Subject: Driverless sweeper for pedestrian streets

Hello,

We clean shopping streets for several towns, and we can't find drivers for the early shifts. We need a driverless battery street sweeper with a demountable litter box. We would take 100 a year. We aim at €60,000 a machine, with no more than €80,000 of tooling in all.

It must pass between bollards 1.3 m apart and through a 2.2 m high door, park in a 3.3 m bay, and turn round between walls 7.5 m apart. Empty, it may weigh 800 kg at most, for our trailers. It should travel at 7 km/h and climb short ramps of 12 % fully laden. Please use the wheels we stock: 15 x 4.5-8 tyres on 8 inch rims, four bolts on a 100 mm circle.

In one pass it should sweep a strip at least 1.3 m wide, right up to walls and kerbs, and take a bump against a post without damage. It picks up grit, leaves, paper and ordinary drink cans (66 mm across, 115 mm long), and rides over paving steps of 40 mm while sweeping. Dust must be damped, with water for four hours.

The box holds 150 kg and at least 200 litres. One attendant must be able to exchange a full box for an empty one in the street, with no crane or forklift, and move the full one away by hand.

We need five hours of work from a charge. Everything on board stays below 60 V, so that our own staff may service it. Our depot chargers give 40 A, and it must be full again within nine hours.

It works in rain and road spray from 0 to 35 °C, with people all round it. Anyone on either side must be able to stop it at once.

Regards,
Fleet manager

---

**What the street asks**

Empty mass is budgeted at 717 kg. With 150 kg of litter and 70 kg of water it is 937 kg, or 9.2 kN. A 12 % ramp takes 1.10 kN, and rolling about 0.18 kN. At a tyre radius of 190 mm that is 243 N m at the driven wheels. Fan, driving and brushes take 2.0 + 0.35 + 0.23 = 2.6 kW at their shafts. At 85 % efficiency, with 0.2 kW for the electronics, the average is 3.3 kW, and five hours take 16.5 kWh.

| Choice | Taken | Rejected, and why |
|---|---|---|
| Box exchange | Box on its own castored legs, one lift on the vehicle | Jacks in the legs: four drives on every box, where one per vehicle serves them all |
| Pick-up | Suction | A conveyor as wide as the 558 mm mouth can't rise between rails 280 mm apart; a 154 mm duct can |
| Mouth front | Hinged flap with a slit curtain | A fixed 74 mm opening: 0.4 / (0.554 x 0.074) = 10 m/s of air, against 27 |
| Drive | One rear transaxle | Two hub motors: a second motor and controller to pay for |
| Skin | Thermoformed ABS | Injection moulding: large tools would break the tooling budget |

**Getting a full box off**

The platform travels 140 mm. The first 72 mm down put the castors on the road; the other 68 mm free the platform, and the vehicle drives out forwards.

The full box weighs about 305 kg, or 3.0 kN. Two levers carry it on rollers beneath its centre of mass, so the four 25 mm guide rods take only what lies off centre. The lever ratio is 250/140 = 1.8, so the 16 kN actuator lifts 8.9 kN. It is self-locking.

Two cones locate the box. Pins on the lever tips enter hooks under it, so it can rise only 7 mm, while the cones' straight lands are 12 mm long.

**Litter through a 136 mm neck**

The neck passes a can in any attitude: its diagonal is √(66² + 115²) = 133 mm. With the flap down the gaps are about 0.015 m², so 0.4 m³/s enters at 27 m/s. The flap opens 50 degrees for cans.

The fan sits behind the filter and handles cleaned air. It takes 4.5 N m x 440 rad/s = 2.0 kW, all that its motor is rated for, so its heating in the warm cab must be tested.

Four 300 mm parallel links tow the mouth and keep it level. Skids with ramps 55 mm high lead it over steps. Its lifter gives 1,500 N x 0.295 m = 440 N m; about 20 kg on 0.3 m needs 60. It only pulls, so the mouth can ride up freely.

**Brushes that meet walls**

Two 560 mm brushes on 340 mm arms swing from 19 to 64 degrees. They reach 1.12 m overall when in and 1.49 m when out.

The swing actuator only pushes, against a spring. A knock from ahead, estimated at 200 N, folds the arm back to a stop at 85 degrees. The actuator stands on a rocker held by a 700 N gas spring, which gives when a wall pushes the arm inward.

Each lift carries about 185 N on 250 mm links, or 46 N m; its actuator gives 190. A relief spring leaves 65 N on the bristles. At a friction of 0.5 and a radius of 0.28 m they need 9 N m; the gearmotor gives 10, and 20 at peak.

**Moving and steering 937 kg**

The transaxle gives 190 N m continuously and 470 at peak, so the ramp uses its overload.

Taking half the laden mass in front, though about 40 % is expected, turning the wheels at a standstill takes about 0.7 x 4.6 kN x 0.10 m = 322 N m. At full lock the steering levers shrink to about 70 and 102 mm, and the rack needs 3.9 kN of its 4 kN peak. That leaves so little that it must be tested.

The front beam is 50 x 50 x 4 S355 on leaf springs. At the spring's bolt hole 2.30 kN x 0.232 m gives about 70 MPa, and 210 in a threefold shock. Each front hub turns on two 32005 taper roller bearings.

**Current, water and stopping**

Two 51.2 V, 170 Ah packs hang low outside the rails: 17.4 kWh, or 5.3 h at 3.3 kW. At 40 A they fill in 8.5 h. Packs of 150 Ah would save some 17 kg, but their 15.4 kWh would last only 4.7 h.

Each stop button opens both channels of a safety relay. Each channel drops one of two contactors in series; the relay also applies the brake.

The electronics stand in the closed cab behind filtered fans. Most cables leave through rubber entry plates, and slack loops follow the brushes, the mouth and the platform. Two nozzles use 0.2 l/min, so about 60 usable litres last 5 h.

**Making a hundred a year**

| Pieces | Material | Process, and what it asks |
|---|---|---|
| Frame, brackets, links | S235, S355 | Sawn tube and laser-cut sheet, welded, powder coated; jigs only |
| Cab, fairings, box sides | ABS, 4 mm | Thermoformed; 3° draft, rounded edges; in cab and fairings, 14 mm holes round 8 mm sleeves for heat growth |
| Visor and cap | PC | Thermoformed and routed |
| Hopper, legs, riser | Stainless 304 | Laser, brake, sawn and bent tube; wet litter |
| Deck, hood, fan wheel | Aluminium 5052 | Laser and brake; the fan's centre is bored after welding |
| Pins, hubs | C45 | Turned, zinc plated |
| Guide rods | Hardened shaft steel | Turned, hard chromed |
| Water tank | HDPE | Rotationally moulded; grooves for its straps |
| Mast | ASA | Injection moulded; drafted well |
| Camera pods | PA12 | Powder printed; no tool |
| Skirts, curtain | Natural rubber | Laser cut |

Transaxle, steering, actuators, motors, packs, castors, filter and sensors are bought.

**Assembly and service**

The welded frame gets its axles and packs, then mouth, fan, brushes and lift. Tank and wired panel follow, and the cab is lowered over them. The box is built on its own legs.

Four screws free the visor's front for the controllers. With the box off, two hatches reach fuses, pump and contactors. The filter comes down on eight wing screws, by the hopper door.

**Verdict against the brief**

| Target | Verdict |
|---|---|
| 1.3 m gap, 2.2 m door, 3.3 m bay | Met: 1.12 m with brushes in, 1.94 m, 2.95 m over brushes and castors |
| Turn within 7.5 m | Met: about 6.6 m over the brushes |
| 800 kg empty | To be weighed: 717 kg by estimate, plus the rear wheels' brakes and a stronger drive |
| 7 km/h | Met: 8 km/h |
| 12 % ramp | Met on peak torque; motor heating to be tested. Clearance missed: the rear castors hang 72 mm up, 585 mm behind the axle, and 0.12 x 585 = 70 mm leaves 2 for the tyres' squash; the lift must carry them higher |
| Stocked wheels | Met: 15 x 4.5-8, 8 inch rims, four bolts on 100 mm; the rims' centre hole, here 60 mm, to be confirmed |
| 1.3 m strip, up to walls | Reach met: 1.49 m, 230 mm beyond the box; sweeping to be tested |
| Bump against a post | To be tested |
| Litter and cans | Openings fit; pick-up to be tested |
| 40 mm steps | Ramps reach 55 mm; to be tested rolling. From a standstill the rear wheels need about 5.5 kN x 0.117 m = 640 N m, against 470: that takes a stronger drive |
| Dust damped, water for 4 h | Damping to be tested; water met: 5 h |
| 150 kg, 200 litres | Volume met: 245 litres below the inlet. Lift (8.9 kN) and castors (4 x 200 kg) bear the full 305 kg; hopper floor and legs to be calculated |
| Exchange by one attendant | Lift met; reversing under a box and pushing a full one to be tested |
| 5 h of work | Not shown: 17.4 / 3.3 = 5.3 h leaves only 5 % for cold and ageing. The draw must be measured and cut, as 40 A fills at most 360 Ah in 9 h |
| Below 60 V, full in 9 h | Voltage met: 51.2 V nominal, about 58 V at the end of charging. Filling takes 8.5 h if the current stays at 40 A; to be timed, as it falls off toward the end |
| Rain, 0 to 35 °C | To be tested; the cab should run about 6 K above the air |
| People all round it | Not shown: lidars, cameras and sonars act only through an ordinary computer; a risk assessment must settle which safety-rated sensors to add |
| Stop from either side | Buttons met; braking missed, as one broken half shaft loses it |
| €60,000, €80,000 tooling | Not costed: machine and moulds must be priced before release; formed skins, steelwork that needs only jigs and one lift per vehicle serve it |

The one brake acts ahead of the differential, so a broken half shaft loses it and the machine could roll away among people. Before release each rear wheel must get its own spring-applied brake on the same safety relay, the pair able to stop the laden machine on the ramp and either one to hold it there; this adds cost and mass. To hold it, one brake needs 1.10 kN x 0.19 m, or about 210 N m. Its kind, its seat on the axle tube inside the 195 mm rim, its release and the tyre's grip on wet paving have still to be worked out. The model has only the single brake.

Trade-offs I accept:
- The box's legs pass the hub caps with 13 mm a side, and the castors must be locked straight. Reversing under a box needs trials.
- The mast's injection mould is dear for 100 a year.

design.py (build123d, millimetres) builds the pieces and their assembly, and ends with product, the parts list, where each made piece names the folder of its shop programs. Part 1 of 6:

FILE: design.py
"""Driverless street sweeper with a demountable hopper box.

Sizes are laid out in the vehicle's own frame: x forward from the rear axle, y to its left, z up from the road.
HEADING turns the finished vehicle so that its nose points to -y.
"""
import math
from functools import cache

from build123d import *


HEADING = Rot(0, 0, -90)
SIDES = (1, -1)  # left, right

# ---- Running gear
TYRE_D, TYRE_W = 380, 114
AXLE_Z = TYRE_D / 2
WHEELBASE = 1400
WHEEL_Y = 392

# ---- Skin
SKIN = 4  # wall of the formed panels
DRAFT = 3  # of their returns
SEAM, GLUE_LINE = 1.5, 0.18  # between formed panels
BODY_Y = 450  # half the width of cab and fairings
# Cab and fairings float 3 each way round the sleeves on their screws, under a rubber pad and a washer
SKIN_HOLE, SKIN_SLEEVE_D, SKIN_SLEEVE_L, SKIN_WASHER_D, SKIN_WASHER_T, SKIN_PAD_T = 14, 8, 6, 25, 1.5, 2.5
LINING_Y = BODY_Y - SKIN
SKIRT_Z, CHIN_Z, FAIRING_Z = 140, 335, 510
RETURN = 100  # depth of the fairings and wheel arches
ARCH_EDGE_R, ARCH_ROOT_R, CREASE_R = 20, 14, 20
CAB_REAR_X = 708
# Level sections of the cab's tower: z, middle x, front x, half width at each, fullness
TOWER = [(520, 650, 1895, 655, 425, 18), (565, 650, 1830, 615, 390, 18), (625, 650, 1751, 575, 364, 18), (700, 650, 1680, 540, 352, 18),
         (780, 650, 1633, 517, 345, 18), (880, 650, 1588, 500, 337, 18), (1000, 650, 1537, 489, 328, 17), (1150, 650, 1473, 480, 322, 16),
         (1320, 650, 1402, 472, 322, 14), (1520, 650, 1318, 463, 328, 12), (1760, 650, 1217, 452, 338, 10)]
ROOF_CENTRE, ROOF_R, ROOF_EDGE_R = (200, 0, -1068), 2800, 80
NOSE_PLAN = [(1350, 450), (1540, 441), (1640, 420), (1718, 378), (1772, 310), (1808, 205), (1830, 0)]
FRONT_ARCH = [(1095, 60), (1095, 450, 240), (1555, 450, 210), (1700, 210, 100), (1700, 60)]  # x, z, corner radius
CAB_REAR_EDGE = [(670, 515), (760, 515, 50), (760, 1000, 2000), (700, 1580)]
HATCH_Y, HATCH_Z = 205, (800, 1165)  # opening behind the visor
TAPE_W, TAPE_T = 80, 2  # laid up behind the seam of the cab's halves
MAST_X = 965
FROM_SIDE, FROM_ABOVE, FROM_FRONT = (0, 1, 0), (0, 0, -1), (-1, 0, 0)
CAB_FITTINGS = [("sonar", (1632, -288, 900), FROM_ABOVE), ("sonar", (1692, 0, 900), FROM_ABOVE), ("sonar", (970, -600, 1278), FROM_SIDE), ("sonar", (913, -600, 774), FROM_SIDE),
                ("key", (922, -600, 668), FROM_SIDE), ("button", (1002, -600, 665), FROM_SIDE), ("stop", (756, -600, 1413), FROM_SIDE), ("pod", (990, -600, 1440), FROM_SIDE),
                ("lens", (2000, 0, 525), FROM_FRONT), ("mast", (MAST_X, 0, 1900), FROM_ABOVE), ("lead", (1420, -600, 576), FROM_SIDE), ("lead", (1649, -100, 900), FROM_ABOVE),
                ("lead", (1325, 0, 1900), FROM_ABOVE), ("clip", (1122, -600, 1520), FROM_SIDE)]
FITTING_HOLE = {"sonar": 22.3, "key": 22.3, "button": 16.2, "stop": 22.3, "pod": 20, "lens": 16.2, "mast": 36, "lead": 10, "clip": 5.5, "visor": 7}
LAMP_LINE = [(1400, 580), (1580, 553), (1770, 547)]  # x, z of the light strip under the crease
LAMP_H, LAMP_T = 14, 5
GASKET_T, SQUEEZED = 2, 0.85  # under the sensors and the visor's screws
# The visor lies in a plane that leans from the bonnet to the back of the roof
VISOR_FOOT, VISOR_LEAN = (1662, 0, 720), 48.3
VISOR_PLANE = Plane(VISOR_FOOT, x_dir=Vector(-1, 0, 0).rotate(Axis.Y, VISOR_LEAN), z_dir=Vector(0, 0, 1).rotate(Axis.Y, VISOR_LEAN))
VISOR_RIM = [(6, 0, 900), (46, 276, 110), (744, 276, 1500), (1250, 378, 100), (1292, 0, 1400)]  # along, across, corner radius
VISOR_T, VISOR_GAP, VISOR_SEAL_W, VISOR_SEAL_T = 3, 4, 24, 5
VISOR_SCREWS = [(120, 228), (550, 236), (650, 238), (1160, 295)]  # along, across
VISOR_SEAM, VISOR_SEAM_GAP, FLASHING_W, FLASHING_T, FLASHING_PRESS = 600, 3, 28, 2, 0.3  # the front comes off alone, below the brow
CAB_FITTINGS += [("visor", VISOR_PLANE.from_local_coords((*screw, 500)), -VISOR_PLANE.z_dir) for screw in VISOR_SCREWS]
VISOR_SOLE = -7  # its four corners are cut level to stand on the router
VISOR_CROWN = [(15, -6, 262), (61, 29, 262), (116, 60, 260), (192, 92, 258), (303, 130, 256), (444, 178, 254), (585, 227, 256), (696, 264, 262), (787, 282, 278),
               (876, 260, 305), (975, 210, 332), (1074, 151, 352), (1153, 98, 364), (1207, 53, 368), (1246, 10, 368)]  # its raised middle: along, height, half width
VISOR_CROWN_DEPTH, BROW_ALONG = 170, 792
FAIRING = [(790, FAIRING_Z), (-490, FAIRING_Z - 6, 60), (-512, 225, 60), (-365, SKIRT_Z + 4, 80), (-222, SKIRT_Z + 4, 25), (-208, 432, 205),
           (222, 432, 205), (240, SKIRT_Z + 4, 25), (790, SKIRT_Z + 4)]
FAIRING_EDGE_R = 14
BOX_Y, BOX_RIM_Y, BOX_EDGE_R = 500, 450, 24
BOX_FRONT_X, BOX_LOW_Z, BOX_TOP_Z, BOX_CORNER_R = 700, 696, 1762, 260
BOX_SIDE = [(BOX_FRONT_X, BOX_LOW_Z + 20, 60), (BOX_FRONT_X, BOX_TOP_Z, BOX_CORNER_R), (-250, BOX_TOP_Z, 3000), (-578, 1738, 45), (-612, 830, 80), (-520, BOX_LOW_Z - 16, 50)]
BOX_SWELL = [(700, 860, 230), (450, 1450, 420), (-200, 1672, 1200), (-505, 1668, 45), (-540, 830, 60)]  # the raised field on the box's side
SWELL_H = 14

# ---- Sensor housings
MAST = [(240, 1600), (138, 1700, 450), (128, 1862)]  # diameter, z, corner radius
MAST_TOP_Z, MAST_WALL, MAST_SEAT_Z, LIDAR_PCD, POST_SEAL_SLOPE = MAST[-1][1], 3, 1845, 114, 11.5
LIDAR_Z, MAST_PCD, LIDAR_SEAT_FLOOR, MAST_DOWEL = 1870, 84, 6, Pos(12.5, 0)
BROW_D, BROW_RISE, BROW_CAMERA_D, BROW_CAMERA_L = 88, 40, 58, 40
POD_L, POD_W, POD_H, POD_RAKE, POD_LOOK, POD_CAMERA_D, POD_CAMERA_L = 130, 64, 44, 8, 62, 22, 28

# ---- Stock tubes: width, height, wall
RAIL, BEARER, HOOP, BEAM, SEAT = (40, 60, 3), (40, 40, 3), (30, 30, 2), (50, 50, 4), (60, 60, 5)
LINK, ARM, PLATFORM, SILL, LEG_TIE, LIFT_BEAM = (40, 40, 3), (50, 30, 3), (60, 30, 3), (40, 40, 2), (20, 20, 2), (*RAIL[:2], 4)
TUBE_CORNER = 1.5  # outside radius, in walls
HOOP_R = 90
RIVET_NUT_D, RIVET_NUT_BULGE, RIVET_NUT_TAIL = 7, 1.5, 6.5  # M5 rivet nuts in thin walls; only the tail is threaded
PITCH = {3: 0.5, 5: 0.8, 6: 1.0, 8: 1.25, 10: 1.5, 12: 1.75, 14: 1.5, 20: 1.5}  # of the metric threads

# ---- Chassis
RAIL_Y, RAIL_Z, RAIL_X = 160, 320, (-500, 1650)
RAIL_TOP, RAIL_LOW = RAIL_Z + RAIL[1] / 2, RAIL_Z - RAIL[1] / 2
CROSS_X = (-480, 1180, 1330)
DECK_Z, DECK_T, DECK_Y = 518, 3, 436
FLOOR_Z = DECK_Z + DECK_T
BEARER_X, BEARER_L = (-440, 380, 765, 1005, CROSS_X[2]), 680
PACK, PACK_X, PACK_Z, PACK_EAR_T = (794, 245, 270), 675, 193, 6
FRAME_L, FRAME_T, BAR_Z, BAR_H = 810, 5, 393, 50  # the frame round each pack
LUG_Z, LUG_W, LUG_T, LUG_Y = RAIL_LOW + 5, 30, 10, (RAIL_Y + RAIL[0] / 2, 335)
TAIL = [(BEARER_X[0] - BEARER[0] / 2, DECK_Z - 7), (RAIL_X[0], DECK_Z - 7, 3), (RAIL_X[0], 228, 20), (-365, 150)]
BULKHEAD_X, BULKHEAD_T = 785, 2
BULKHEAD = [(FLOOR_Z, 442), (1285, 442), (1340, 433), (1632, 420, 85), (1662, 0, 2000)]  # z, y, corner radius
HOOP_Y = 285
CAB_HOOP = [(802, FLOOR_Z), (802, 1575, HOOP_R), (1185, 1465, HOOP_R), (CROSS_X[2], 1170, HOOP_R), (CROSS_X[2], FLOOR_Z)]
MAST_BAR_Z = 1528
CAB_TAB, CAB_TAB_T = (756, 1263), 10  # x, z of the cab's uppermost screws
FLOOR_WAIST_X, FLOOR_FRONT_X, FLOOR_FRONT_Y, NOSE_FLOOR_T, NOSE_FLOOR_LAP = 1075, 1690, 335, 6, 32  # the cab's wheel arches pass down beside the floor
WELL, WELL_Y, WELL_T = [(1342, 680), (1490, 680, 12), (1580, FLOOR_Z)], 137, 2  # shuts the brush lifters off from the electrics
SERVICE_Y, SERVICE_Z, SERVICE, SERVICE_LAP = 255, 705, (300, 290), 22  # two hatches in the bulkhead
ENTRY_D, ENTRY_WAY_D, ENTRY_PCD, ENTRY_AT = 80, 14, 54, [(1440, 215), (880, 261)]  # rubber plates that take the cables through the floor

# ---- Pivots: bush bore: outside, length, flange, flange thickness; pin: groove to DIN 471, ring thickness
BUSH = {25: (28, 19.5, 35, 1.5), 20: (23, 15, 30, 1.5), 16: (18, 11, 24, 1)}
GROOVE = {20: (19, 1.2), 16: (15.2, 1), 10: (9.6, 1)}
BUSH_GRIP, BUSH_PLAY, GUIDE_PLAY, PIN_GRIP, PIN_PLAY, END_PLAY, WELD_PLAY = 0.08, 0.06, 0.18, 0.04, 0.04, 0.3, 0.3
BOSS_D, BOSS_L = 36, 80
SLEEVE_D, SLEEVE_L, ROD_D, LIFT_ROD_L = 38, 165, 25, 355
FORK_T, FORK_R, FORK_BACK = 8, 15, 50
FORK_H = BOSS_L + 2 * (BUSH[20][3] + END_PLAY + FORK_T)
CLEVIS_W, CLEVIS_T, CLEVIS_H, CLEVIS_BAR = 27, 3, 34, 25
# Actuators: pin to pin drawn in, pin, eye width, rod, tube, motor, gearbox height, motor length
SMALL_ACTUATOR, LIFT_ACTUATOR, FLAP_ACTUATOR = (225, 10, 20, 20, 33, 38, 30, 62), (222, 16, 30, 30, 46, 58, 50, 100), (175, 10, 20, 16, 26, 30, 26, 50)

# ---- Wheels and steering
WHEEL_PCD, WHEEL_PILOT, WHEEL_FACE, RIM_T, RIM_D, RIM_W = 100, 60, 18, 4, 203, 80  # 4 x M12 on PCD 100; 8 inch rim
CAP_D, CAP_T, CAP_SKIRT, CAP_DOME, CAP_EDGE_R, CAP_TOP = 190, 1.2, 17.5, 24, 6, 64
KINGPIN_Y, STEER_ARM, KNUCKLE_W, STOP_T = 300, (-115, -20), 70, 10
RACK_X, RACK_BALL, RACK_TRAVEL, RACK_PLATE_T, RACK_THREAD = 1249, (1310, 25), 70, 10, 17
RACK_SHIFT = -22
ARM_TOP_Z, BALL_D, BALL_H, STUD_D, STUD_L, STUD_HOLE = AXLE_Z - FORK_H / 2 + FORK_T, 22, 22, 12, 24, 10.2
TIE_L = math.dist((WHEELBASE + STEER_ARM[0], KINGPIN_Y + STEER_ARM[1]), RACK_BALL)
TIE_D, SOCKET_L, SOCKET_GRIP, SOCKET_THREAD = 14, 50, 20, 26
BEARING_Z = (27, 53)  # backs of the two cups, from the knuckle
SPRING_HALF, SPRING_EYE_Z, SPRING_PACK, U_BOLT = 195, 258, 21, (32, 29)
AXLE_BOLT_X, HANGER_T, HANGER_H = 42, 5, RAIL_TOP - 10 - SPRING_EYE_Z
SPRING_SLEEVE_D, KEEPER_DROP, CENTRE_BOLT_D = 18, 30, 12

# ---- Brush gear
LINK_Y, LINK_L, LINK_Z, LINK_DROP = 85, 250, (270, 400), 14
LIFT_RANGE = (-15, 21)  # 60 below the road for worn bristles and gutters, 90 above it
LINK_BOSS_D, LINK_BOSS_L = 28, 60
CHANNEL_T = 4
CHANNEL_W = LINK_BOSS_L + 2 * (BUSH[16][3] + 0.5 + CHANNEL_T)
TOWER_X = CROSS_X[2] + RAIL[0] / 2
LINK_X, LIFT_ANCHOR_Z, LINK_CLEVIS = TOWER_X + CHANNEL_T + CLEVIS_H, 635, 170
CARRIER_BACK = 36
LINK_REACH, LINK_FALL = LINK_L * math.cos(math.radians(LINK_DROP)), LINK_L * math.sin(math.radians(LINK_DROP))
SWING_X, SWING_Y, SWING_Z = LINK_X + LINK_REACH + CARRIER_BACK + FORK_BACK, 175, 178
SWING, SWING_RANGE, SWING_BACK, ARM_CLEVIS = 35, (19, 64), 85, 242  # a knock from ahead folds the arm back as far as SWING_BACK
# The swing actuator stands on a rocker, which a gas spring holds on its stop: a kerb or wall turns it, and the arm gives inward
ROCKER_AT, STRUT_AT = (-15, -58), (-204, -150)  # the rocker's pivot and the gas spring's rear eye, from the arm's pivot
ROCKER_EYES, ROCKER_GIVE = [(0, 0), (61, -22), (52, -74)], 47  # pivot, actuator, gas spring; the turn at which it meets the fork's back
ANCHOR_BAR, ANCHOR_L, ANCHOR_BUSH_D, ROCKER_STOP_X, ROCKER_STOP_D, ROCKER_ACCESS_D = (25, 20), 60, 12, 24, 14, 18
STRUT_TUBE, STRUT_ROD, STRUT_END, STRUT_EYE = (18, 122), (8, 117), 20, (18, 20)  # diameter and length of each; from an eye's middle to its shoulder
# Tension springs: wire, outside. Each hangs in the grooves of studs, or in a hole of the swing fork
RELIEF_SPRING, SWING_SPRING = (2.8, 22), (4.5, 34)
SPRING_STUD_D, SPRING_GROOVE_D, RELIEF_STUD_L, RELIEF_ENDS = 12, 8, 16, [(TOWER_X + 16, 645), (SWING_X - FORK_BACK - 17, 300)]  # x, z on tower and carrier
FINGER, FINGER_HOLE, ARM_STUD_X = (75, -75), 10, 245
ARM_L, BRUSH_TILT, TILT_FROM, MOTOR_PLATE_T = 340, 5, 262, 8
NOZZLE_AHEAD, NOZZLE_THREAD, NOZZLE_BARB, NOZZLE_NECK, NOZZLE_TIP, NOZZLE_ORIFICE = 108, 16, 14, 16, 16, 0.4
TAB_BEND, TAB_L, TAB_HOLE, NOZZLE_ELBOW, NOZZLE_TURN = 45, 58, 40, 45, 110  # the spray lands just ahead of the bristles
BRUSH_D, BRUSH_H, BRUSH_MOTOR = 560, 148, (86, 255)
MOTOR_PCD, MOTOR_PILOT, SHAFT_D, SHOULDER, HUB_D, HUB_L, HUB_FLANGE, HUB_PCD = 104, 60, 20, 14, 40, 40, 8, 66
KEY_W, KEYWAY_TO = 6, 12.8  # 6 x 6 key to DIN 6885
SHELF_Z, SHELF_T, LOW_LIDAR_X, HOOD_X = 324, 6, 1905, (1842, 1965)

# ---- Suction
MOUTH_X, MOUTH_W, MOUTH_T, MOUTH_ROOF, MOUTH_LIP, MOUTH_TRAVEL = 875, 558, 3, 87, 50, (-10, 90)
MOUTH_BACK, MOUTH_WING, MOUTH_LIFTER_X = -85, 48, BEARER_X[2]
TRAIL_X, TRAIL_Z, TRAIL_L, TRAIL_DROP, TRAIL_W, TRAIL_T, TRAIL_TIE = 1150, (195, 265), 300, 8, 32, 12, 55  # four parallel links tow the mouth
TRAIL_LUG_Y, TRAIL_LUG_T, TRAIL_LUG_R, SIDE_PLAY, TRAIL_WASHER_T = 94, 10, 18, 0.5, 2
TRAIL_Y = TRAIL_LUG_Y + TRAIL_LUG_T + SIDE_PLAY + BUSH[16][3]
TRAIL_SHOULDER = BUSH[16][3] + TRAIL_T + 2 * SIDE_PLAY + TRAIL_WASHER_T
MOUTH_RANGE = [round(TRAIL_DROP - math.degrees(math.asin(math.sin(math.radians(TRAIL_DROP)) - rise / TRAIL_L)), 1) for rise in MOUTH_TRAVEL]
FLAP_X, FLAP_W, FLAP_REACH, FLAP_GAP, FLAP_OPEN = 110, MOUTH_W - 4, 40, 2, 50  # open, it passes a 66 mm can anywhere across the mouth
FLAP_ANCHOR = (-85, -163)
CURTAIN_T, CURTAIN_Z, CURTAIN_SLITS, SLIT_W, SLIT_PITCH, CURTAIN_PITCH = 3, (20, 80), 13, 2, 40, 125
RUBBER, RUBBER_SCREW_Z, RUBBER_PITCH, RUBBER_GAP, STRIP_W, STRIP_T = (220, 76, 6), 64, 80, 1, 24, 3
YOKE_T, YOKE_ARM_X, SKID_T, SKID_GAP = 8, (12, 88), 5, 8
MOUTH_TOP = MOUTH_ROOF + YOKE_T
SKID = [(5, MOUTH_ROOF, 6), (5, 35, 6), (58, SKID_GAP, 30), (150, SKID_GAP, 60), (265, 55, 10), (265, MOUTH_ROOF, 10)]
MOUTH_WHEEL_D, MOUTH_WHEEL_X = 80, 112
DUCT_D, NECK_D, DUCT_T, RISER_Z, INLET_Z, RETURN_Z, DUCT_END_X = 154, 140, 2, 215, 1080, 1400, 716
ELBOW, ELBOW_MITRE = 55, 22.5  # the bend on top of the riser cuts its corner by so much
RING_D, RING_FACE_D, RING_T, RING_BORE, RING_SLEEVE_D, RING_SLEEVE_L = 200, 180, 14, DUCT_D + 2, DUCT_D + 12, 34  # the wear rings on the ducts' ends
GUARD_SLOTS, GUARD_SLOT_W, GUARD_BAR, GUARD_T = 7, 17, 3, 2  # ISO 13857: a slot under 20 needs 120 to the wheel, which lies 440 in
FAN_X, FAN_Z, FAN_D, FAN_EYE, BLADES, BLADE_H, SCROLL_H = 1045, 1200, 340, 160, 8, 60, 90
SCROLL = [(BULKHEAD_X + BULKHEAD_T - FAN_X, 255), (235, 255, 235), (235, -215, 215), (-185, -215, 185), (-185, 110)]
LID_BOLTS = [(215, 235), (215, -195), (-185, -200), (-225, -100)]
TONGUE = [(SCROLL[0][0], 0), (SCROLL[-1][0] - 3.7, SCROLL[-1][1] + 1)]
EXHAUST_SLOTS, EXHAUST_SLOT_W, EXHAUST_PITCH = 19, 11, 13
HUB_PLAY = 0.02  # the fan wheel is centred on its hub: 40 H7/g6

# ---- Box lift
LIFT_BEAM_X, GUIDE_Y, PLATFORM_Z, LIFT_STROKE = -280, 315, 700, 140
GUSSET_L, GUSSET_T, GUSSET_LAP, GUSSET_RISE, GUSSET_HORN = 180, 5, 45, 50, 12
GUIDE_STEP = (RAIL[0] + SLEEVE_D) / 2
GUIDES = [(LIFT_BEAM_X + k * GUIDE_STEP, s * GUIDE_Y) for k in (-1, 1) for s in SIDES]
PLATFORM_X = (-350, 385)
LEVER_PIVOT, ROLLER_AT, LEVER_L, LEVER_Y, LEVER_T, TORQUE_D, SUPPORT_Y = (-200, 470), (50, 575), 440, 262, 10, 50, 284  # the rollers lie under the box's centre of mass
ROLLER_ARM = math.dist(LEVER_PIVOT, ROLLER_AT)
LEVER_UP, LEVER_DOWN = (math.degrees(math.asin((ROLLER_AT[1] - LEVER_PIVOT[1] - drop) / ROLLER_ARM)) for drop in (0, LIFT_STROKE))
CRANK_L, CRANK_Y, RAM_X, RAM_Z, ROLLER_D, ROLLER_STUD, COLLAR_T, WASHER_T = 155, 15.5, -425, 312, 26, 23, 6, 2.5
LEVER_SHAFT_D, CONE_D, CONE_LAND, CONE_L = 20, 46, 12, 32
HOOK_Y, HOOK_T, HOOK_BACK, HOOK_LIP, HOOK_LOW, HOOK_CLEAR, LOCK_PIN_D = 243, 8, 38, 8, 33, 5, 12

# ---- Box
LEG_X, LEG_Y, LEG_D, LEG_T, LEG_R, PLUG_T = (-555, 535), 490, 40, 3, 80, 5
SADDLE_T = 4
CASTOR_D, CASTOR_H, CASTOR_TRAIL, CASTOR_CLEAR = 75, 100, 30, 72
LEG_FOOT_Z = CASTOR_CLEAR + CASTOR_H + PLUG_T
LEG_HOOP = [(-LEG_Y, LEG_FOOT_Z), (-LEG_Y, PLATFORM_Z - LEG_D / 2, LEG_R), (LEG_Y, PLATFORM_Z - LEG_D / 2, LEG_R), (LEG_Y, LEG_FOOT_Z)]
BOX_FREE = LIFT_STROKE - CASTOR_CLEAR
SILL_Y, BOX_REAR_X, BOX_BEARER_X = 395, -570, (-170, 340)
HOPPER_Z, HOPPER_Y, HOPPER_T = (PLATFORM_Z + SILL[1], 1500), 370, 1.5
HOOD_T, HOOD_FRONT, HOOD_TOP, HOOD_R, HOOD_KINK_X, HOOD_FALL = 2, 696, 1756, 255, -250, 4
BOX_HOOP = [(HOOD_FRONT - 15, HOPPER_Z[0]), (HOOD_FRONT - 15, HOOD_TOP - 15, HOOD_R - 14), (HOOD_KINK_X + 20, HOOD_TOP - 15, HOOP_R),
            (BOX_REAR_X + 15, HOOD_TOP - 40, HOOP_R), (BOX_REAR_X + 15, HOPPER_Z[0])]
FILTER_X, FILTER_Z, FILTER = -228, 1270, (600, 600, 150)  # within an arm's reach of the door
FILTER_RIM, FILTER_RIM_T, FILTER_PLAY, FILTER_SEAL_T, FILTER_SEAL_GAP, BRIDGE_T = 30, 4, 2, 6, 4, 5
PLEATS, PLEAT_PITCH, PLEAT_L, SCREEN_SLOT, SCREEN_BAR, SCREEN_GRID = 40, 14, 560, (12, 135), 6, (31, 4)
RIB_X = (-150, 270)
STAYS = [(-380, 960), (300, 960), (-380, 1400), (200, 1400)]
DOORWAY_Y, DOORWAY_Z = HOPPER_Y - HOPPER_T, (HOPPER_Z[0] + HOPPER_T, FILTER_Z - 8)  # flush with the hopper's floor and walls
DOOR_LAP, DOOR_T, DOOR_GAP, HINGE_D, HINGE_HALF, LATCH_TAB = 30, 2, 4, 16, 40, 30
DOOR_X, DOOR_Z, DOOR_RIM, DOOR_SWING = BOX_REAR_X - DOOR_T - DOOR_GAP, sum(DOORWAY_Z) / 2, 30, 124
DOOR_SEAL, DOOR_SEAL_T = ((18, 30), (8, 20)), 6  # outer and inner edge: lap over the doorway, corner radius
SHAKER_LEAD = (-200, 1450)  # y, z of its way into the box

# ---- Water and electrics
TANK_X, TANK, TANK_R, TANK_T, STRAP_Y, STRAP_W, STRAP_SINK, FILLER = 1133, (340, 520, 450), 45, 5, 130, 36, 10, (90, 0)
OVERFLOW, LEVEL_SENDER, TANK_DRAIN, OVERFLOW_HOSE, OVERFLOW_D, GROMMET_D = (90, -200), (40, 60), (0, -200), (1125, -285), 19, 25
PANEL_X, PANEL_T, PANEL_Z = CROSS_X[2] + HOOP[0] / 2, 6, (700, 1155)
# Two fans in the service covers blow filtered air into the cab; a third draws it over the units and blows it at the suction motor; it leaves by slots under the roof
VENT, VENT_T, VENT_PITCH, VENT_FLANGE, VENT_BORE, VENT_HUB, VENT_STRUT, VENT_BLADES = 120, 38, 105, 5, 116, 54, 4.5, 5
VENT_FILTER_T, VENT_INBOARD, PANEL_VENT_Z = 10, 50, 1085
OUTLET_SLOTS, OUTLET_SLOT, OUTLET_PITCH = 29, (100, 8), 18
# Units on the electrical panel: y, z, width, height, depth, cooling fins
UNITS = {"Computer": (-160, 955, 200, 130, 60, 14), "Safety relay": (185, 955, 45, 100, 70, 0), "Navigation unit": (243, 955, 50, 70, 25, 0),
         "Traction controller": (-135, 790, 130, 120, 65, 9), "Fan controller": (-15, 790, 100, 120, 55, 7), "Brush controller": (80, 790, 80, 120, 40, 5),
         "Converter": (165, 790, 80, 120, 45, 6), "Power relay": (225, 1075, 40, 40, 35, 0)}
FUSE_BOX, FUSE_BOX_AT = (100, 120, 60, 0), (875, 165)  # one on the floor behind each service hatch
BOARD, BOARD_AT, BOARD_HOLES, BOARD_LIFT = (200, 110, 1.6), (52, 955), [(x, y) for x in (-95, 0, 95) for y in (-50, 50)], 10
PLUG_X, PLUG_Y = (-78, -62, -46, -30, -14, 14, 30, 46, 62, 78), 46  # the board's sockets, along its lower and its upper edge
PLUG_ROWS = [("lift right", "swing right", "flap", "mouth", "seat", "swing left", "lift left", "level", "cooling", "motors"),
             ("shaker", "pump", "horn", "reverse", "visor", "strip right", "tail right", "strip left", "tail left", "supply")]
PLUGS = {name: (x, k * PLUG_Y) for k, row in zip((-1, 1), PLUG_ROWS) for name, x in zip(row, PLUG_X)} | {"bus": (-90, 16), "switches": (-90, 0)}
DISPLAY, DISPLAY_Z, DISPLAY_LIFT = (320, 80, 20), 1098, 90
PUMP_AT, CONTACTORS_AT = (930, 345), [(930, -345), (1010, -390)]
CHARGE_RELAY, CHARGE_RELAY_AT = (48, 60, 50, 0), (1005, 410)
HORN_AT, SOUNDER_HOLE = (1560, 235), 40.3
TAIL_FITTINGS = {"lamp": (40.3, [(270, 440), (-270, 440)]), "sonar": (22.3, [(240, 300), (-240, 300)]), "lens": (16.2, [(0, 460)]), "socket": (40.3, [(-90, 420)]),
                 "sounder": (SOUNDER_HOLE, [(90, 420)])}


# ======== Shapes that many pieces share
UP, DOWN = (Align.CENTER, Align.CENTER, Align.MIN), (Align.CENTER, Align.CENTER, Align.MAX)


def outline(corners, grow=0):
    """A face through (u, v) or (u, v, corner radius), grown all round by `grow`."""
    spots = [Vector(c[0], c[1]) for c in corners]
    hand = math.copysign(1, sum(a.cross(b).Z for a, b in zip(spots, spots[1:] + spots[:1])))
    stops = []
    for k, corner in enumerate(corners):
        into, out = (spots[k] - spots[k - 1]).normalized(), (spots[(k + 1) % len(spots)] - spots[k]).normalized()
        turn = math.atan2(into.cross(out).Z, into.dot(out)) * hand
        outward = (into + out).normalized().cross(Vector(0, 0, hand))
        tip = spots[k] + outward * grow / math.cos(turn / 2)
        r = corner[2] + grow * math.copysign(1, turn) if len(corner) > 2 else 0
        reach = r * abs(math.tan(turn / 2))
        stops.append((tip - into * reach, tip - outward * math.copysign(r, turn) * (1 / math.cos(turn / 2) - 1), tip + out * reach) if r > 0 else (tip,))
    edges = []
    for before, here in zip(stops[-1:] + stops, stops):
        edges += [Edge.make_line(before[-1], here[0])] if (before[-1] - here[0]).length > 1e-6 else []
        edges += [Edge.make_three_point_arc(*here)] if len(here) > 1 else []
    face = Face(Wire(edges))
    return face if face.normal_at().Z > 0 else -face


def both_sides(half):
    """Corners with v >= 0, followed by their mirror images."""
    return half + [(c[0], -c[1], *c[2:]) for c in half[::-1] if c[1]]


def side_plane(y):
    """The plane of a side view (x, z), at that y."""
    return Plane.XZ.offset(-y)


def prism(face, plane, start, end):
    return Solid.extrude(plane.offset(start) * face, plane.z_dir * (end - start))


def mirrored(shape):
    with BuildPart() as twin:
        add(shape.mirror(Plane.XZ))
    return twin.part


def put(x, y, z, axis=(0, 0, 1), ahead=None):
    """A place whose z runs along `axis`, and its x along `ahead`."""
    return Plane((x, y, z), x_dir=ahead or ((0, axis[0], 0) if axis[0] else (1, 0, 0)), z_dir=axis).location


def bore(d, places, reach=10):
    """Holes in the piece being built, along z of each place and `reach` to either side."""
    add([place * Solid.make_cylinder(d / 2, 2 * reach, Plane.XY.offset(-reach)) for place in places], mode=Mode.SUBTRACT)


def circle_of(diameter, count, start=0):
    return [Rot(0, 0, start + 360 * k / count) * Pos(diameter / 2, 0) for k in range(count)]


def window(u0, u1, v0, v1, r=5):
    return outline([(u0, v0, r), (u1, v0, r), (u1, v1, r), (u0, v1, r)])


def disc(d):
    return Face(Wire.make_circle(d / 2))


def folded(path, t, r=None):
    """Section of a bent sheet: one face runs through `path`, and the metal lies to its left. A corner may give its own inside radius."""
    spots = [Vector(p[0], p[1]) for p in path]
    ways = [(b - a).normalized() for a, b in zip(spots, spots[1:])]
    near, far = [], []
    for point, spot, into, out in zip(path, spots, ways[:1] + ways, ways + ways[-1:]):
        across = spot + Vector(0, 0, t).cross(into + out) / (1 + into.dot(out))
        inside, turn = point[2] if len(point) > 2 else r or t, into.cross(out).Z
        near.append((spot.X, spot.Y, *([inside + t * (turn > 0)] if abs(turn) > 1e-9 else [])))
        far.append((across.X, across.Y, *([inside + t * (turn < 0)] if abs(turn) > 1e-9 else [])))
    return outline(near + far[::-1])


def flange(start, end, height, t, plane=Plane.XY):
    """A flange bent up from a sheet that lies on the plane, to the right of its edge from start to end."""
    way = Vector(*end) - Vector(*start)
    section = Plane((*start, 0), x_dir=way.cross(Vector(0, 0, 1)), z_dir=-way)
    return plane * prism(folded([(-1, 0), (2 * t, 0), (2 * t, height)], t), section, -way.length, 0)


def plate(face, t, *holes):
    """A flat piece on z = 0, with holes given as (diameter, places)."""
    with BuildPart() as flat:
        extrude(face, amount=t, dir=(0, 0, 1))
        for d, places in holes:
            bore(d, places, t + 1)
    return flat.part


def eyes(d0, d1, length):
    """Outline of a lever round two eyes that lie `length` apart along x."""
    lean = math.asin((d0 - d1) / 2 / length)
    a, b = ((x + d / 2 * math.sin(lean), d / 2 * math.cos(lean)) for x, d in ((0, d0), (length, d1)))
    a2, b2 = (a[0], -a[1]), (b[0], -b[1])
    return Face(Wire([Edge.make_three_point_arc(a, (-d0 / 2, 0), a2), Edge.make_line(a2, b2), Edge.make_three_point_arc(b2, (length + d1 / 2, 0), b), Edge.make_line(b, a)]))


def tube_section(stock):
    w, h, wall = stock
    skin = [(-w / 2, -h / 2), (w / 2, -h / 2), (w / 2, h / 2), (-w / 2, h / 2)]
    skin = [(*corner, TUBE_CORNER * wall) for corner in skin]
    return Face(outline(skin).outer_wire(), [outline(skin, -wall).outer_wire()])


def box_tube(stock, start, end, top=(), bottom=(), across=()):
    """A length of box section along x, with holes (x, diameter) in its top, its bottom or both its sides."""
    w, h, wall = stock
    with BuildPart() as tube:
        extrude(Plane.YZ.offset(start) * tube_section(stock), amount=end - start)
        for holes, z in ((top, h / 2), (bottom, -h / 2)):
            for x, d in holes:
                bore(d, [Pos(x, 0, z)], 2 * wall)
        for x, d in across:
            bore(d, [put(x, 0, 0, (0, 1, 0))], w)
    return tube.part


def bent_tube(path, section):
    """A hoop in the xz plane along (x, z, bend radius); both its ends point down."""
    line = [e for e in outline(path).edges() if e.center().Y > path[0][1] + 1]
    with BuildPart() as hoop:
        sweep(Pos(path[0][0], 0, path[0][1]) * section, Plane.XZ * Wire(line))
    return hoop.part


def half_section(profile):
    """The sketch of a round piece about z, from (diameter, z) or (diameter, z, corner radius)."""
    return Plane.XZ * outline([(p[0] / 2, *p[1:]) for p in profile])


def turned(profile, *holes):
    with BuildPart() as piece:
        revolve(half_section(profile), Axis.Z)
        for d, places in holes:
            bore(d, places, 100)
    return piece.part


def stepped(z, *steps, bore_d=0):
    """Profile of a stepped round piece from z upward: (diameter, length) for each step."""
    profile = [(bore_d, z)]
    for d, length in steps:
        profile += [(d, z), (d, z := z + length)]
    return profile + [(bore_d, z)]


def hexagon(across_flats, z=0):
    return Pos(0, 0, z) * outline([tuple(p.position)[:2] for p in circle_of(across_flats / math.cos(math.pi / 6), 6)])


def block(x, y, z, r=0):
    """A block between the pairs x, y and z, its upright edges rounded."""
    return prism(window(*x, *y, r), Plane.XY, *z)


# ======== Where the mechanisms stand
def steer_angle(side, shift=RACK_SHIFT):
    """The angle of a knuckle, from the rack's shift and the tie rod's length."""
    gap = Vector(RACK_BALL[0] - WHEELBASE, side * shift + RACK_BALL[1] - KINGPIN_Y)
    arm = Vector(*STEER_ARM)
    spread = math.acos((gap.length**2 + arm.length**2 - TIE_L**2) / (2 * gap.length * arm.length))
    return side * math.degrees(math.atan2(gap.Y, gap.X) - spread - math.atan2(arm.Y, arm.X))


def strut(start, end, pin):
    """Places of an actuator's housing and rod between two pins."""
    way = (end - start).normalized()
    return [Plane(point, x_dir=Vector(pin).cross(way), z_dir=way).location for point in (start, end)]


def clevis_eye(place):
    return (place * Pos(0, 0, CLEVIS_H)).position


def across(place, y, side):
    """A place on the y axis of another, facing outward on that side."""
    return place * put(0, side * y, 0, (0, side, 0))


def behind(seat, wall):
    """The place of a nut or screw on the far side of a wall."""
    return seat * Pos(0, 0, -wall) * FLIP


ACROSS, FLIP = Rot(0, 0, 90), Rot(180, 0, 0)
KINGPINS = [Pos(WHEELBASE, s * KINGPIN_Y, AXLE_Z) for s in SIDES]
KNUCKLES = [place * Rot(0, 0, steer_angle(s)) for place, s in zip(KINGPINS, SIDES)]
STUBS = [across(place, FORK_BACK, s) for place, s in zip(KNUCKLES, SIDES)]
WHEEL_OUT = WHEEL_Y - KINGPIN_Y - FORK_BACK
WHEELS = [across(Pos(0, 0, AXLE_Z), WHEEL_Y, s) for s in SIDES] + [place * Pos(0, 0, WHEEL_OUT) for place in STUBS]
BEARINGS = [place * Pos(0, 0, z) * turn for z, turn in zip(BEARING_Z, (FLIP, Rot())) for place in STUBS]
BALL_STUDS = [Pos(RACK_BALL[0], RACK_SHIFT + s * RACK_BALL[1], ARM_TOP_Z) for s in SIDES] + [k * Pos(STEER_ARM[0], s * STEER_ARM[1], ARM_TOP_Z - AXLE_Z) for k, s in zip(KNUCKLES, SIDES)]
BALLS = [(place * Pos(0, 0, BALL_H)).position for place in BALL_STUDS]
SOCKETS = [Plane(BALLS[k], x_dir=BALLS[k - 2] - BALLS[k], z_dir=(0, 0, 1)).location for k in range(4)]
RACK = Pos(RACK_X, 0, ARM_TOP_Z - 6)
RACK_PLATE_X = CROSS_X[1] + RAIL[0] / 2
RACK_SCREWS = [put(RACK_PLATE_X, s * 100, z, (-1, 0, 0)) for s in SIDES for z in (128, 168)]
SPRINGS = [Pos(WHEELBASE, s * RAIL_Y, AXLE_Z + BEAM[1] / 2) for s in SIDES]
SPRING_EYES = [(Pos(WHEELBASE + k * SPRING_HALF, s * RAIL_Y, SPRING_EYE_Z), s) for k in (1, -1) for s in SIDES]
HANGER_BOLTS = [(eye, -s) for eye, s in SPRING_EYES[:2]] + [(Pos(0, 0, -drop) * eye, s) for drop in (0, KEEPER_DROP) for eye, s in SPRING_EYES[2:]]  # and the side of each head
AXLE_BOLTS = [Pos(k * AXLE_BOLT_X, s * RAIL_Y, RAIL_LOW - SEAT[1]) for k in (-1, 1) for s in SIDES]

LINKS = [Pos(LINK_X, s * LINK_Y, z) * Rot(0, LINK_DROP, 0) for z in LINK_Z for s in SIDES]
LINK_EYES = [place * Pos(x, 0, 0) for x in (0, LINK_L) for place in LINKS]
SWINGS = [Pos(SWING_X, s * SWING_Y, SWING_Z) for s in SIDES]
ARMS = [place * Rot(0, 0, s * SWING) for place, s in zip(SWINGS, SIDES)]
TILT = Pos(TILT_FROM, 0, ARM[1] / 2) * Rot(0, BRUSH_TILT, 0)
SPINDLE = TILT * Pos(ARM_L - TILT_FROM, 0, MOTOR_PLATE_T) * FLIP
NOZZLE_TAB = TILT * Pos(ARM_L - TILT_FROM + NOZZLE_AHEAD, 0, 0) * Rot(0, -TAB_BEND, 0)
NOZZLE = NOZZLE_TAB * Pos(TAB_HOLE, 0, 0) * FLIP
NOZZLES = [arm * NOZZLE * Rot(0, 0, s * NOZZLE_TURN) for arm, s in zip(ARMS, SIDES)]
ROCKERS, STRUT_LUGS = ([swing * turn * Pos(*at) for swing, turn in zip(SWINGS, (Rot(), FLIP))] for at in (ROCKER_AT, STRUT_AT))
ROCKER_STOP = Pos(ROCKER_STOP_X, -(ANCHOR_BAR[0] + ROCKER_STOP_D) / 2)
SWING_FEET, STRUT_HEADS = ([rocker * Pos(*eye) for rocker in ROCKERS] for eye in ROCKER_EYES[1:])
STRUTS = [strut(lug.position, head.position, (0, 0, 1)) for lug, head in zip(STRUT_LUGS, STRUT_HEADS)]
MOTORS = [place * SPINDLE for place in ARMS] + [Pos(FAN_X, 0, FAN_Z)]  # two brushes and the fan; z runs along the shaft
CLEVISES = [*[put(TOWER_X + CHANNEL_T, s * LINK_Y, LIFT_ANCHOR_Z, (1, 0, 0), (0, 0, -s)) for s in SIDES],
            *[link * put(LINK_CLEVIS, 0, LINK[1] / 2, ahead=(s, 0, 0)) for link, s in zip(LINKS[2:], SIDES)],
            Pos(MOUTH_X + FLAP_ANCHOR[0], FLAP_ANCHOR[1], MOUTH_TOP), Pos(MOUTH_X + FLAP_X + FLAP_REACH / 2, FLAP_ANCHOR[1], MOUTH_ROOF),
            *[arm * put(ARM_CLEVIS, -s * ARM[0] / 2, 0, (0, -s, 0), (s, 0, 0)) for arm, s in zip(ARMS, SIDES)],
            put(MOUTH_LIFTER_X, 0, DECK_Z - BEARER[1], (0, 0, -1), (-1, 0, 0)), Pos(MOUTH_LIFTER_X, 0, MOUTH_TOP)]
EYES = [clevis_eye(place) for place in CLEVISES]
ACTUATORS = [*[strut(EYES[k], EYES[k + 2], (0, 1, 0)) for k in range(2)], *[strut(foot.position, eye, (0, 0, s)) for foot, eye, s in zip(SWING_FEET, EYES[6:], SIDES)],
             strut(*EYES[8:], (0, -1, 0)), strut(*EYES[4:6], (0, 1, 0))]  # two brush lifters, two swings, the mouth's lifter, the flap


def hooked(start, end, flat, spring, seats):
    """Place and length of a tension spring between two anchors, whose metal reaches `seats` beyond their centres. Its far eye lies square to `flat`."""
    way = (end - start).normalized()
    near, far = (spring[1] / 2 - spring[0] - seat for seat in seats)
    return Plane(start + way * near, x_dir=Vector(flat).cross(way), z_dir=way).location, (end - start).length - near - far


ARM_STUD_L, FINGER_TIP = (FORK_H - FORK_T) / 2 - ARM[1] / 2 - MOTOR_PLATE_T, 13
RELIEF_STUDS = [put(x, s * (LINK_Y - CHANNEL_W / 2), z, (0, -s, 0)) for x, z in RELIEF_ENDS for s in SIDES]
ARM_STUDS = [arm * Pos(ARM_STUD_X, 0, ARM[1] / 2 + MOTOR_PLATE_T) for arm in ARMS]
RELIEF_SPRINGS = [hooked(*[(stud * Pos(0, 0, RELIEF_STUD_L)).position for stud in RELIEF_STUDS[k::2]], (0, 1, 0), RELIEF_SPRING, [SPRING_GROOVE_D / 2] * 2) for k in range(2)]
SWING_SPRINGS = [hooked((swing * Pos(FINGER[0], s * FINGER[1], (FORK_H - FORK_T) / 2)).position, (stud * Pos(0, 0, ARM_STUD_L)).position, (0, 0, 1), SWING_SPRING,
                        (0.7 - FINGER_HOLE / 2, SPRING_GROOVE_D / 2)) for swing, stud, s in zip(SWINGS, ARM_STUDS, SIDES)]

MOUTH = Pos(MOUTH_X, 0, 0)
MOUTH_AXLES = [put(MOUTH_WHEEL_X, s * (MOUTH_W / 2 + SKID_T), MOUTH_WHEEL_D / 2, (0, s, 0)) for s in SIDES]
# The mouth's left half from above: rear corner, wing tip, end of the flap's hinge
HEEL = Vector(MOUTH_BACK, RUBBER[0] / 2)
WING = HEEL + Vector(RUBBER[0], 0).rotate(Axis.Z, MOUTH_WING)
MOUTH_PLAN = both_sides([(HEEL.X, HEEL.Y), (WING.X, WING.Y), (FLAP_X - HINGE_D, WING.Y)])
MOUTH_EDGES = [(Vector(*MOUTH_PLAN[k - 1]), Vector(*MOUTH_PLAN[k])) for k in (0, 1, 5)]  # back, two wings
MOUTH_WALLS = [Plane((a + b) / 2, x_dir=a - b, z_dir=(a - b).cross(Vector(0, 0, 1))).location for a, b in MOUTH_EDGES]
FLAP_AXIS, FLAP_WALL = Pos(FLAP_X, 0, MOUTH_ROOF - MOUTH_T / 2), put(FLAP_X + FLAP_REACH, 0, 0, (1, 0, 0))
FLAP_HINGES = [across(MOUTH * FLAP_AXIS, FLAP_W / 2 - HINGE_HALF, s) * FLIP for s in SIDES]
STRIP_HOLES, CURTAIN_HOLES = [Pos(k * RUBBER_PITCH, RUBBER_SCREW_Z) for k in (-1, 1)], [Pos(k * CURTAIN_PITCH, RUBBER_SCREW_Z) for k in range(-2, 3)]
SKIRT_SCREWS, CURTAIN_SCREWS = [wall * hole for wall in MOUTH_WALLS for hole in STRIP_HOLES], [FLAP_WALL * hole for hole in CURTAIN_HOLES]
TRAILS = [Pos(TRAIL_X, 0, z) * Rot(0, -TRAIL_DROP, 0) * Pos(-TRAIL_L, 0, 0) for z in TRAIL_Z]
TRAIL_EYES = [Pos((link * Pos(x, 0, 0)).position) for x in (0, TRAIL_L) for link in TRAILS]  # lower and upper, on the mouth and on the frame
TRAIL_SCREWS = [across(eye, TRAIL_LUG_Y + TRAIL_LUG_T, s) for eye in TRAIL_EYES for s in SIDES]
TRAIL_BUSHES = [across(eye, TRAIL_Y, s) * FLIP for eye in TRAIL_EYES for s in SIDES]
PORTS = [put(HOOD_FRONT + HOOD_T, 0, z, (1, 0, 0)) for z in (INLET_Z, RETURN_Z)]
SLEEVES = [Pos(x, y, RAIL_TOP + SLEEVE_L / 2) for x, y in GUIDES]
GUIDE_RODS = [Pos(x, y, PLATFORM_Z - PLATFORM[2]) * FLIP for x, y in GUIDES]
LEVER = Pos(LEVER_PIVOT[0], 0, LEVER_PIVOT[1])
TORQUE_L = 2 * (SUPPORT_Y - BUSH[20][3] - 0.5)
CRANK = LEVER * Rot(0, 90 - LEVER_UP + LEVER_DOWN, 0)
RAM_EYES = [Pos(RAM_X, 0, RAM_Z), CRANK * Pos(CRANK_L, 0, 0)]
RAM = strut(RAM_EYES[0].position, RAM_EYES[1].position, (0, -1, 0))
BUSHED = [*[(p, BOSS_L) for p in KINGPINS + ARMS], (across(LEVER, 0, 1), TORQUE_L)]
FEET = [Pos(x, s * LEG_Y, LEG_FOOT_Z - PLUG_T) * Rot(0, 0, 180) for x in LEG_X for s in SIDES]
HINGES = [Pos(BOX_REAR_X - DOOR_T - HINGE_D / 2, DOORWAY_Y + DOOR_LAP + HINGE_D / 2, DOOR_Z + k * 190) for k in (-1, 1)]
RIBS = [Pos(x, s * (HOPPER_Y + LEG_TIE[0] / 2), sum(HOPPER_Z) / 2) * Rot(0, 90, 0) for s in SIDES for x in RIB_X]
RIBS += [Pos(x, 0, HOPPER_Z[1] + HOPPER_T + LEG_TIE[1] / 2) * ACROSS for x in RIB_X]
LATCH = put(DOOR_X - DOOR_T, 30 + LATCH_TAB - DOORWAY_Y, DOOR_Z, (-1, 0, 0))

POSTS = [Pos(x, s * RAIL_Y, 0) for x in BEARER_X for s in SIDES] + [Pos(CROSS_X[2], 0, 0), Pos(FLOOR_FRONT_X - 50, 0, BEARER[1])]  # the last two brace the nose beam
DECK_SCREWS = [Pos(x, s * 230, FLOOR_Z) for x in BEARER_X[:2] for s in SIDES]
TAIL_SCREWS = [put(RAIL_X[0] - 2, s * 100, RAIL_Z, (-1, 0, 0)) for s in SIDES]
CAB_SCREWS = [put(x, s * BODY_Y, z, (0, s, 0)) for x, z in ((808, 817), (808, BAR_Z), (1000, BAR_Z), CAB_TAB) for s in SIDES]
NOSE_SCREWS = [Pos(x, s * y, DECK_Z) * FLIP for inset in [NOSE_FLOOR_LAP / 2] for s in SIDES
               for x, y in ((1140, FLOOR_FRONT_Y - inset), (1620, FLOOR_FRONT_Y - inset), (FLOOR_FRONT_X - inset, 140))]
COVER_SCREWS = [Pos(WELL[-1][0] + 18, y, FLOOR_Z + WELL_T) for y in (-110, 0, 110)]
SERVICE_HATCHES = [put(BULKHEAD_X, s * SERVICE_Y, SERVICE_Z, (-1, 0, 0), (0, -s, 0)) for s in SIDES]
SERVICE_HOLES = [Pos(k * (SERVICE[0] + SERVICE_LAP) / 2, s * 100) for k in (-1, 1) for s in SIDES]
SERVICE_SCREWS = [hatch * hole * Pos(0, 0, BULKHEAD_T) for hatch in SERVICE_HATCHES for hole in SERVICE_HOLES]
VENTS = [hatch * Pos(VENT_INBOARD, 0) * FLIP for hatch in SERVICE_HATCHES] + [put(PANEL_X, 0, PANEL_VENT_Z, (-1, 0, 0))]  # the air flows along z
VENT_HOLES = [Pos(k * VENT_PITCH / 2, s * VENT_PITCH / 2) for k in (-1, 1) for s in SIDES]
VENT_SCREWS = [behind(vent * hole, wall) for vent, wall in zip(VENTS, [BULKHEAD_T + VENT_FILTER_T] * 2 + [PANEL_T]) for hole in VENT_HOLES]
ENTRIES, ENTRY_WAYS = [Pos(x, s * y, DECK_Z) for x, y in ENTRY_AT for s in SIDES], circle_of(ENTRY_PCD, 8) + [Pos()]
FAIRING_SCREWS = [put(x, s * BODY_Y, z, (0, s, 0)) for x, z in ((LIFT_BEAM_X, 440), (611, BAR_Z), (350, BAR_Z)) for s in SIDES]
HOOD_SCREWS = [put(HOOD_FRONT + HOOD_T, s * SILL_Y, z, (1, 0, 0)) for z in (800, 1400) for s in SIDES] + [Pos(x, s * SILL_Y, HOOD_TOP + HOOD_T) for x in (350, -140) for s in SIDES]
PANEL_SCREWS = [put(PANEL_X + PANEL_T, s * HOOP_Y, z, (1, 0, 0)) for z in (725, 1080) for s in SIDES]
PACKS = [Pos(PACK_X, 0, 0) * Rot(0, 0, turn) for turn in (0, 180)]

LUGS, LUG_HOLES = [Pos(k * (FRAME_L + LUG_W) / 2, 0, LUG_Z) for k in (1, -1)], [Pos(0, y) for y in (215, 318)]
PACK_SCREWS = [behind(lug * hole, PACK_EAR_T) for lug in LUGS for hole in LUG_HOLES]
FILTER_AT = Pos(FILTER_X, 0, FILTER_Z - FILTER_SEAL_GAP)
FILTER_HOLES = [Pos(k * x, s * y) for x, y in ((150, FILTER[1] / 2 + FILTER_RIM / 2), (FILTER[0] / 2 + FILTER_RIM / 2, 150)) for k in (-1, 1) for s in SIDES]
FILTER_SCREWS = [behind(FILTER_AT * hole, FILTER_RIM_T + HOPPER_T) for hole in FILTER_HOLES]
FILTER_TOP, BRIDGE_HOLES = Pos(0, 0, FILTER[2] - FILTER_RIM_T), [Pos(0, s * (FILTER[1] + PLEAT_L) / 4) for s in SIDES]
SHAKER = FILTER_AT * FILTER_TOP * Pos(0, 0, BRIDGE_T)
FULL_SENSOR, HOPPER_DRAIN = Pos(200, 0, FILTER_Z) * FLIP, Pos(BOX_REAR_X + 90, 0, HOPPER_Z[0] + HOPPER_T)
SEAT_SENSOR = Pos(BOX_BEARER_X[1], 0, PLATFORM_Z - PLATFORM[1] + PLATFORM[2])
STRAP_SCREWS = [Pos(TANK_X + k * (TANK[0] / 2 + 3), s * STRAP_Y, FLOOR_Z + 2) for k in (-1, 1) for s in SIDES]
TANK_OUTLET = put(-60, TANK[1] / 2, 62, (0, 1, 0))
PUMP, RELAY, *CONTACTORS = (Pos(*at, FLOOR_Z) * ACROSS for at in (PUMP_AT, CHARGE_RELAY_AT, *CONTACTORS_AT))
HORN = Pos(*HORN_AT, DECK_Z) * FLIP
PUMP_L, CONTACTOR_L, SHAKER_L, EAR_T = 170, 66, 90, 3
FUSE_BOXES = [Pos(FUSE_BOX_AT[0], s * FUSE_BOX_AT[1], FLOOR_Z) * ACROSS for s in SIDES]


def on_panel(y, z, lift=0):
    return put(PANEL_X + PANEL_T + lift, y, z, (1, 0, 0))


def unit_at(name):
    """The units of the lower row stand on their heads, so that their sockets lie inside the hatch."""
    y, z = UNITS[name][:2]
    return on_panel(y, z) * Rot(0, 0, 180 * (z < HATCH_Z[0]))


def ears(place, length):
    """The two screws in the mounting ears of a bought unit."""
    return [place * Pos(0, k * (length / 2 + 7), EAR_T) for k in (-1, 1)]


def on_tail(kind):
    return [put(RAIL_X[0] - 2, y, z, (-1, 0, 0)) for y, z in TAIL_FITTINGS[kind][1]]


UNIT_SCREWS = [screw for y, z, _, h, *_ in UNITS.values() for screw in ears(on_panel(y, z), h)]
FLOOR_SCREWS = [screw for places, length in (([PUMP], PUMP_L), (CONTACTORS, CONTACTOR_L), ([RELAY], CHARGE_RELAY[1]), (FUSE_BOXES, FUSE_BOX[1]))
                for place in places for screw in ears(place, length)]
BOARD_POSTS = [on_panel(*BOARD_AT) * Pos(x, y) for x, y in BOARD_HOLES]
DISPLAY_HOLES = [Pos(k * (DISPLAY[0] / 2 + 8), v) for k in (-1, 1) for v in (-25, 25)]
LOW_LIDAR_SCREWS = [Pos(LOW_LIDAR_X, s * 25, SHELF_Z) * FLIP for s in SIDES]
BROW_EYE = Pos(0, 0, BROW_RISE) * Rot(0, VISOR_LEAN - 90, 0) * Pos(0, 0, BROW_D / 2 - 8)
POD_EYE = Pos(12, 0, 10) * Rot(0, POD_LOOK, 0) * Pos(0, 0, 42)


def cheeks(place, gap, t):
    """Two upright plates to the left and right of a place, `gap` apart."""
    return [place * Pos(0, y, 0) * Rot(90, 0, 0) for y in (gap / 2 + t, -gap / 2)]


def leaves(place):
    """Two level plates over and under a place, as far apart as the cheeks of a clevis."""
    return [place * Pos(0, 0, z) for z in (-CLEVIS_W / 2, CLEVIS_W / 2 - CLEVIS_T)]


def facing_ahead(x):
    """The place of a plate that is drawn in (y, z)."""
    return Plane.YZ.offset(x).location


def pinned(eyes_and_sides, grip):
    """Places of the pins that enter from those sides, and of their circlips."""
    pins = [across(eye, grip / 2, side) for eye, side in eyes_and_sides]
    return pins, [pin * Pos(0, 0, -grip - END_PLAY) for pin in pins]


PIVOT_PINS = [place * Pos(0, 0, FORK_H / 2) for place in KNUCKLES + SWINGS]
LINK_PINS, LINK_CLIPS = pinned(zip(LINK_EYES, SIDES * 4), CHANNEL_W)
CLEVIS_PINS, CLEVIS_CLIPS = pinned([(place * Pos(0, 0, CLEVIS_H), -1 if k in (4, 5) else 1) for k, place in enumerate(CLEVISES)]
                                   + [(Pos(place.position) * Rot(90, 0, 0), -1) for place in ROCKERS + SWING_FEET + STRUT_HEADS + STRUT_LUGS], CLEVIS_W)  # these from below
RAM_PINS, RAM_CLIPS = pinned([(eye, 1) for eye in RAM_EYES], 2 * (CRANK_Y + FORK_T))
PIVOT_BUSHES = [place * turn * Pos(0, 0, length / 2) for place, length in BUSHED for turn in (Rot(), FLIP)]
GUIDE_BUSHES = [place * turn * Pos(0, 0, SLEEVE_L / 2) for place in SLEEVES for turn in (Rot(), FLIP)]
LINK_BUSHES = [across(link * Pos(x, 0, 0), LINK_BOSS_L / 2, s) for link in LINKS for x in (0, LINK_L) for s in SIDES]
ROLLER, TIP = Pos(ROLLER_AT[0], 0, ROLLER_AT[1]), Pos((LEVER * Rot(0, -LEVER_UP, 0) * Pos(LEVER_L, 0, 0)).position)
FAN, FAN_WHEEL, TANK_AT = MOTORS[2], MOTORS[2] * Pos(0, 0, SHOULDER + HUB_FLANGE), Pos(TANK_X, 0, FLOOR_Z)
CASTOR_AXLES = [foot * put(CASTOR_TRAIL, 0, CASTOR_D / 2 - CASTOR_H, (0, 1, 0)) for foot in FEET]
GLANDS = [put(BULKHEAD_X + BULKHEAD_T, y, z, (1, 0, 0)) for y, z in ((340, 1330), (-340, 1330))] + [put(HOOD_FRONT - HOPPER_T, *SHAKER_LEAD, (-1, 0, 0))]
ISOLATOR, BOX_SOCKET = (put(BULKHEAD_X, s * 385, 900, (-1, 0, 0)) for s in SIDES)  # within a hand's reach between cab and box
RIVET_NUTS = [screw * Pos(0, 0, -held) for screws, held in ((CAB_SCREWS[:2], SKIN), (SERVICE_SCREWS, BULKHEAD_T), (PANEL_SCREWS, PANEL_T),
                                                            (FILTER_SCREWS, HOPPER_T + FILTER_RIM_T + FILTER_SEAL_GAP), (HOOD_SCREWS, HOOD_T)) for screw in screws]
LID_SCREWS = [FAN * Pos(x, y, 5 + SCROLL_H) for x, y in LID_BOLTS]
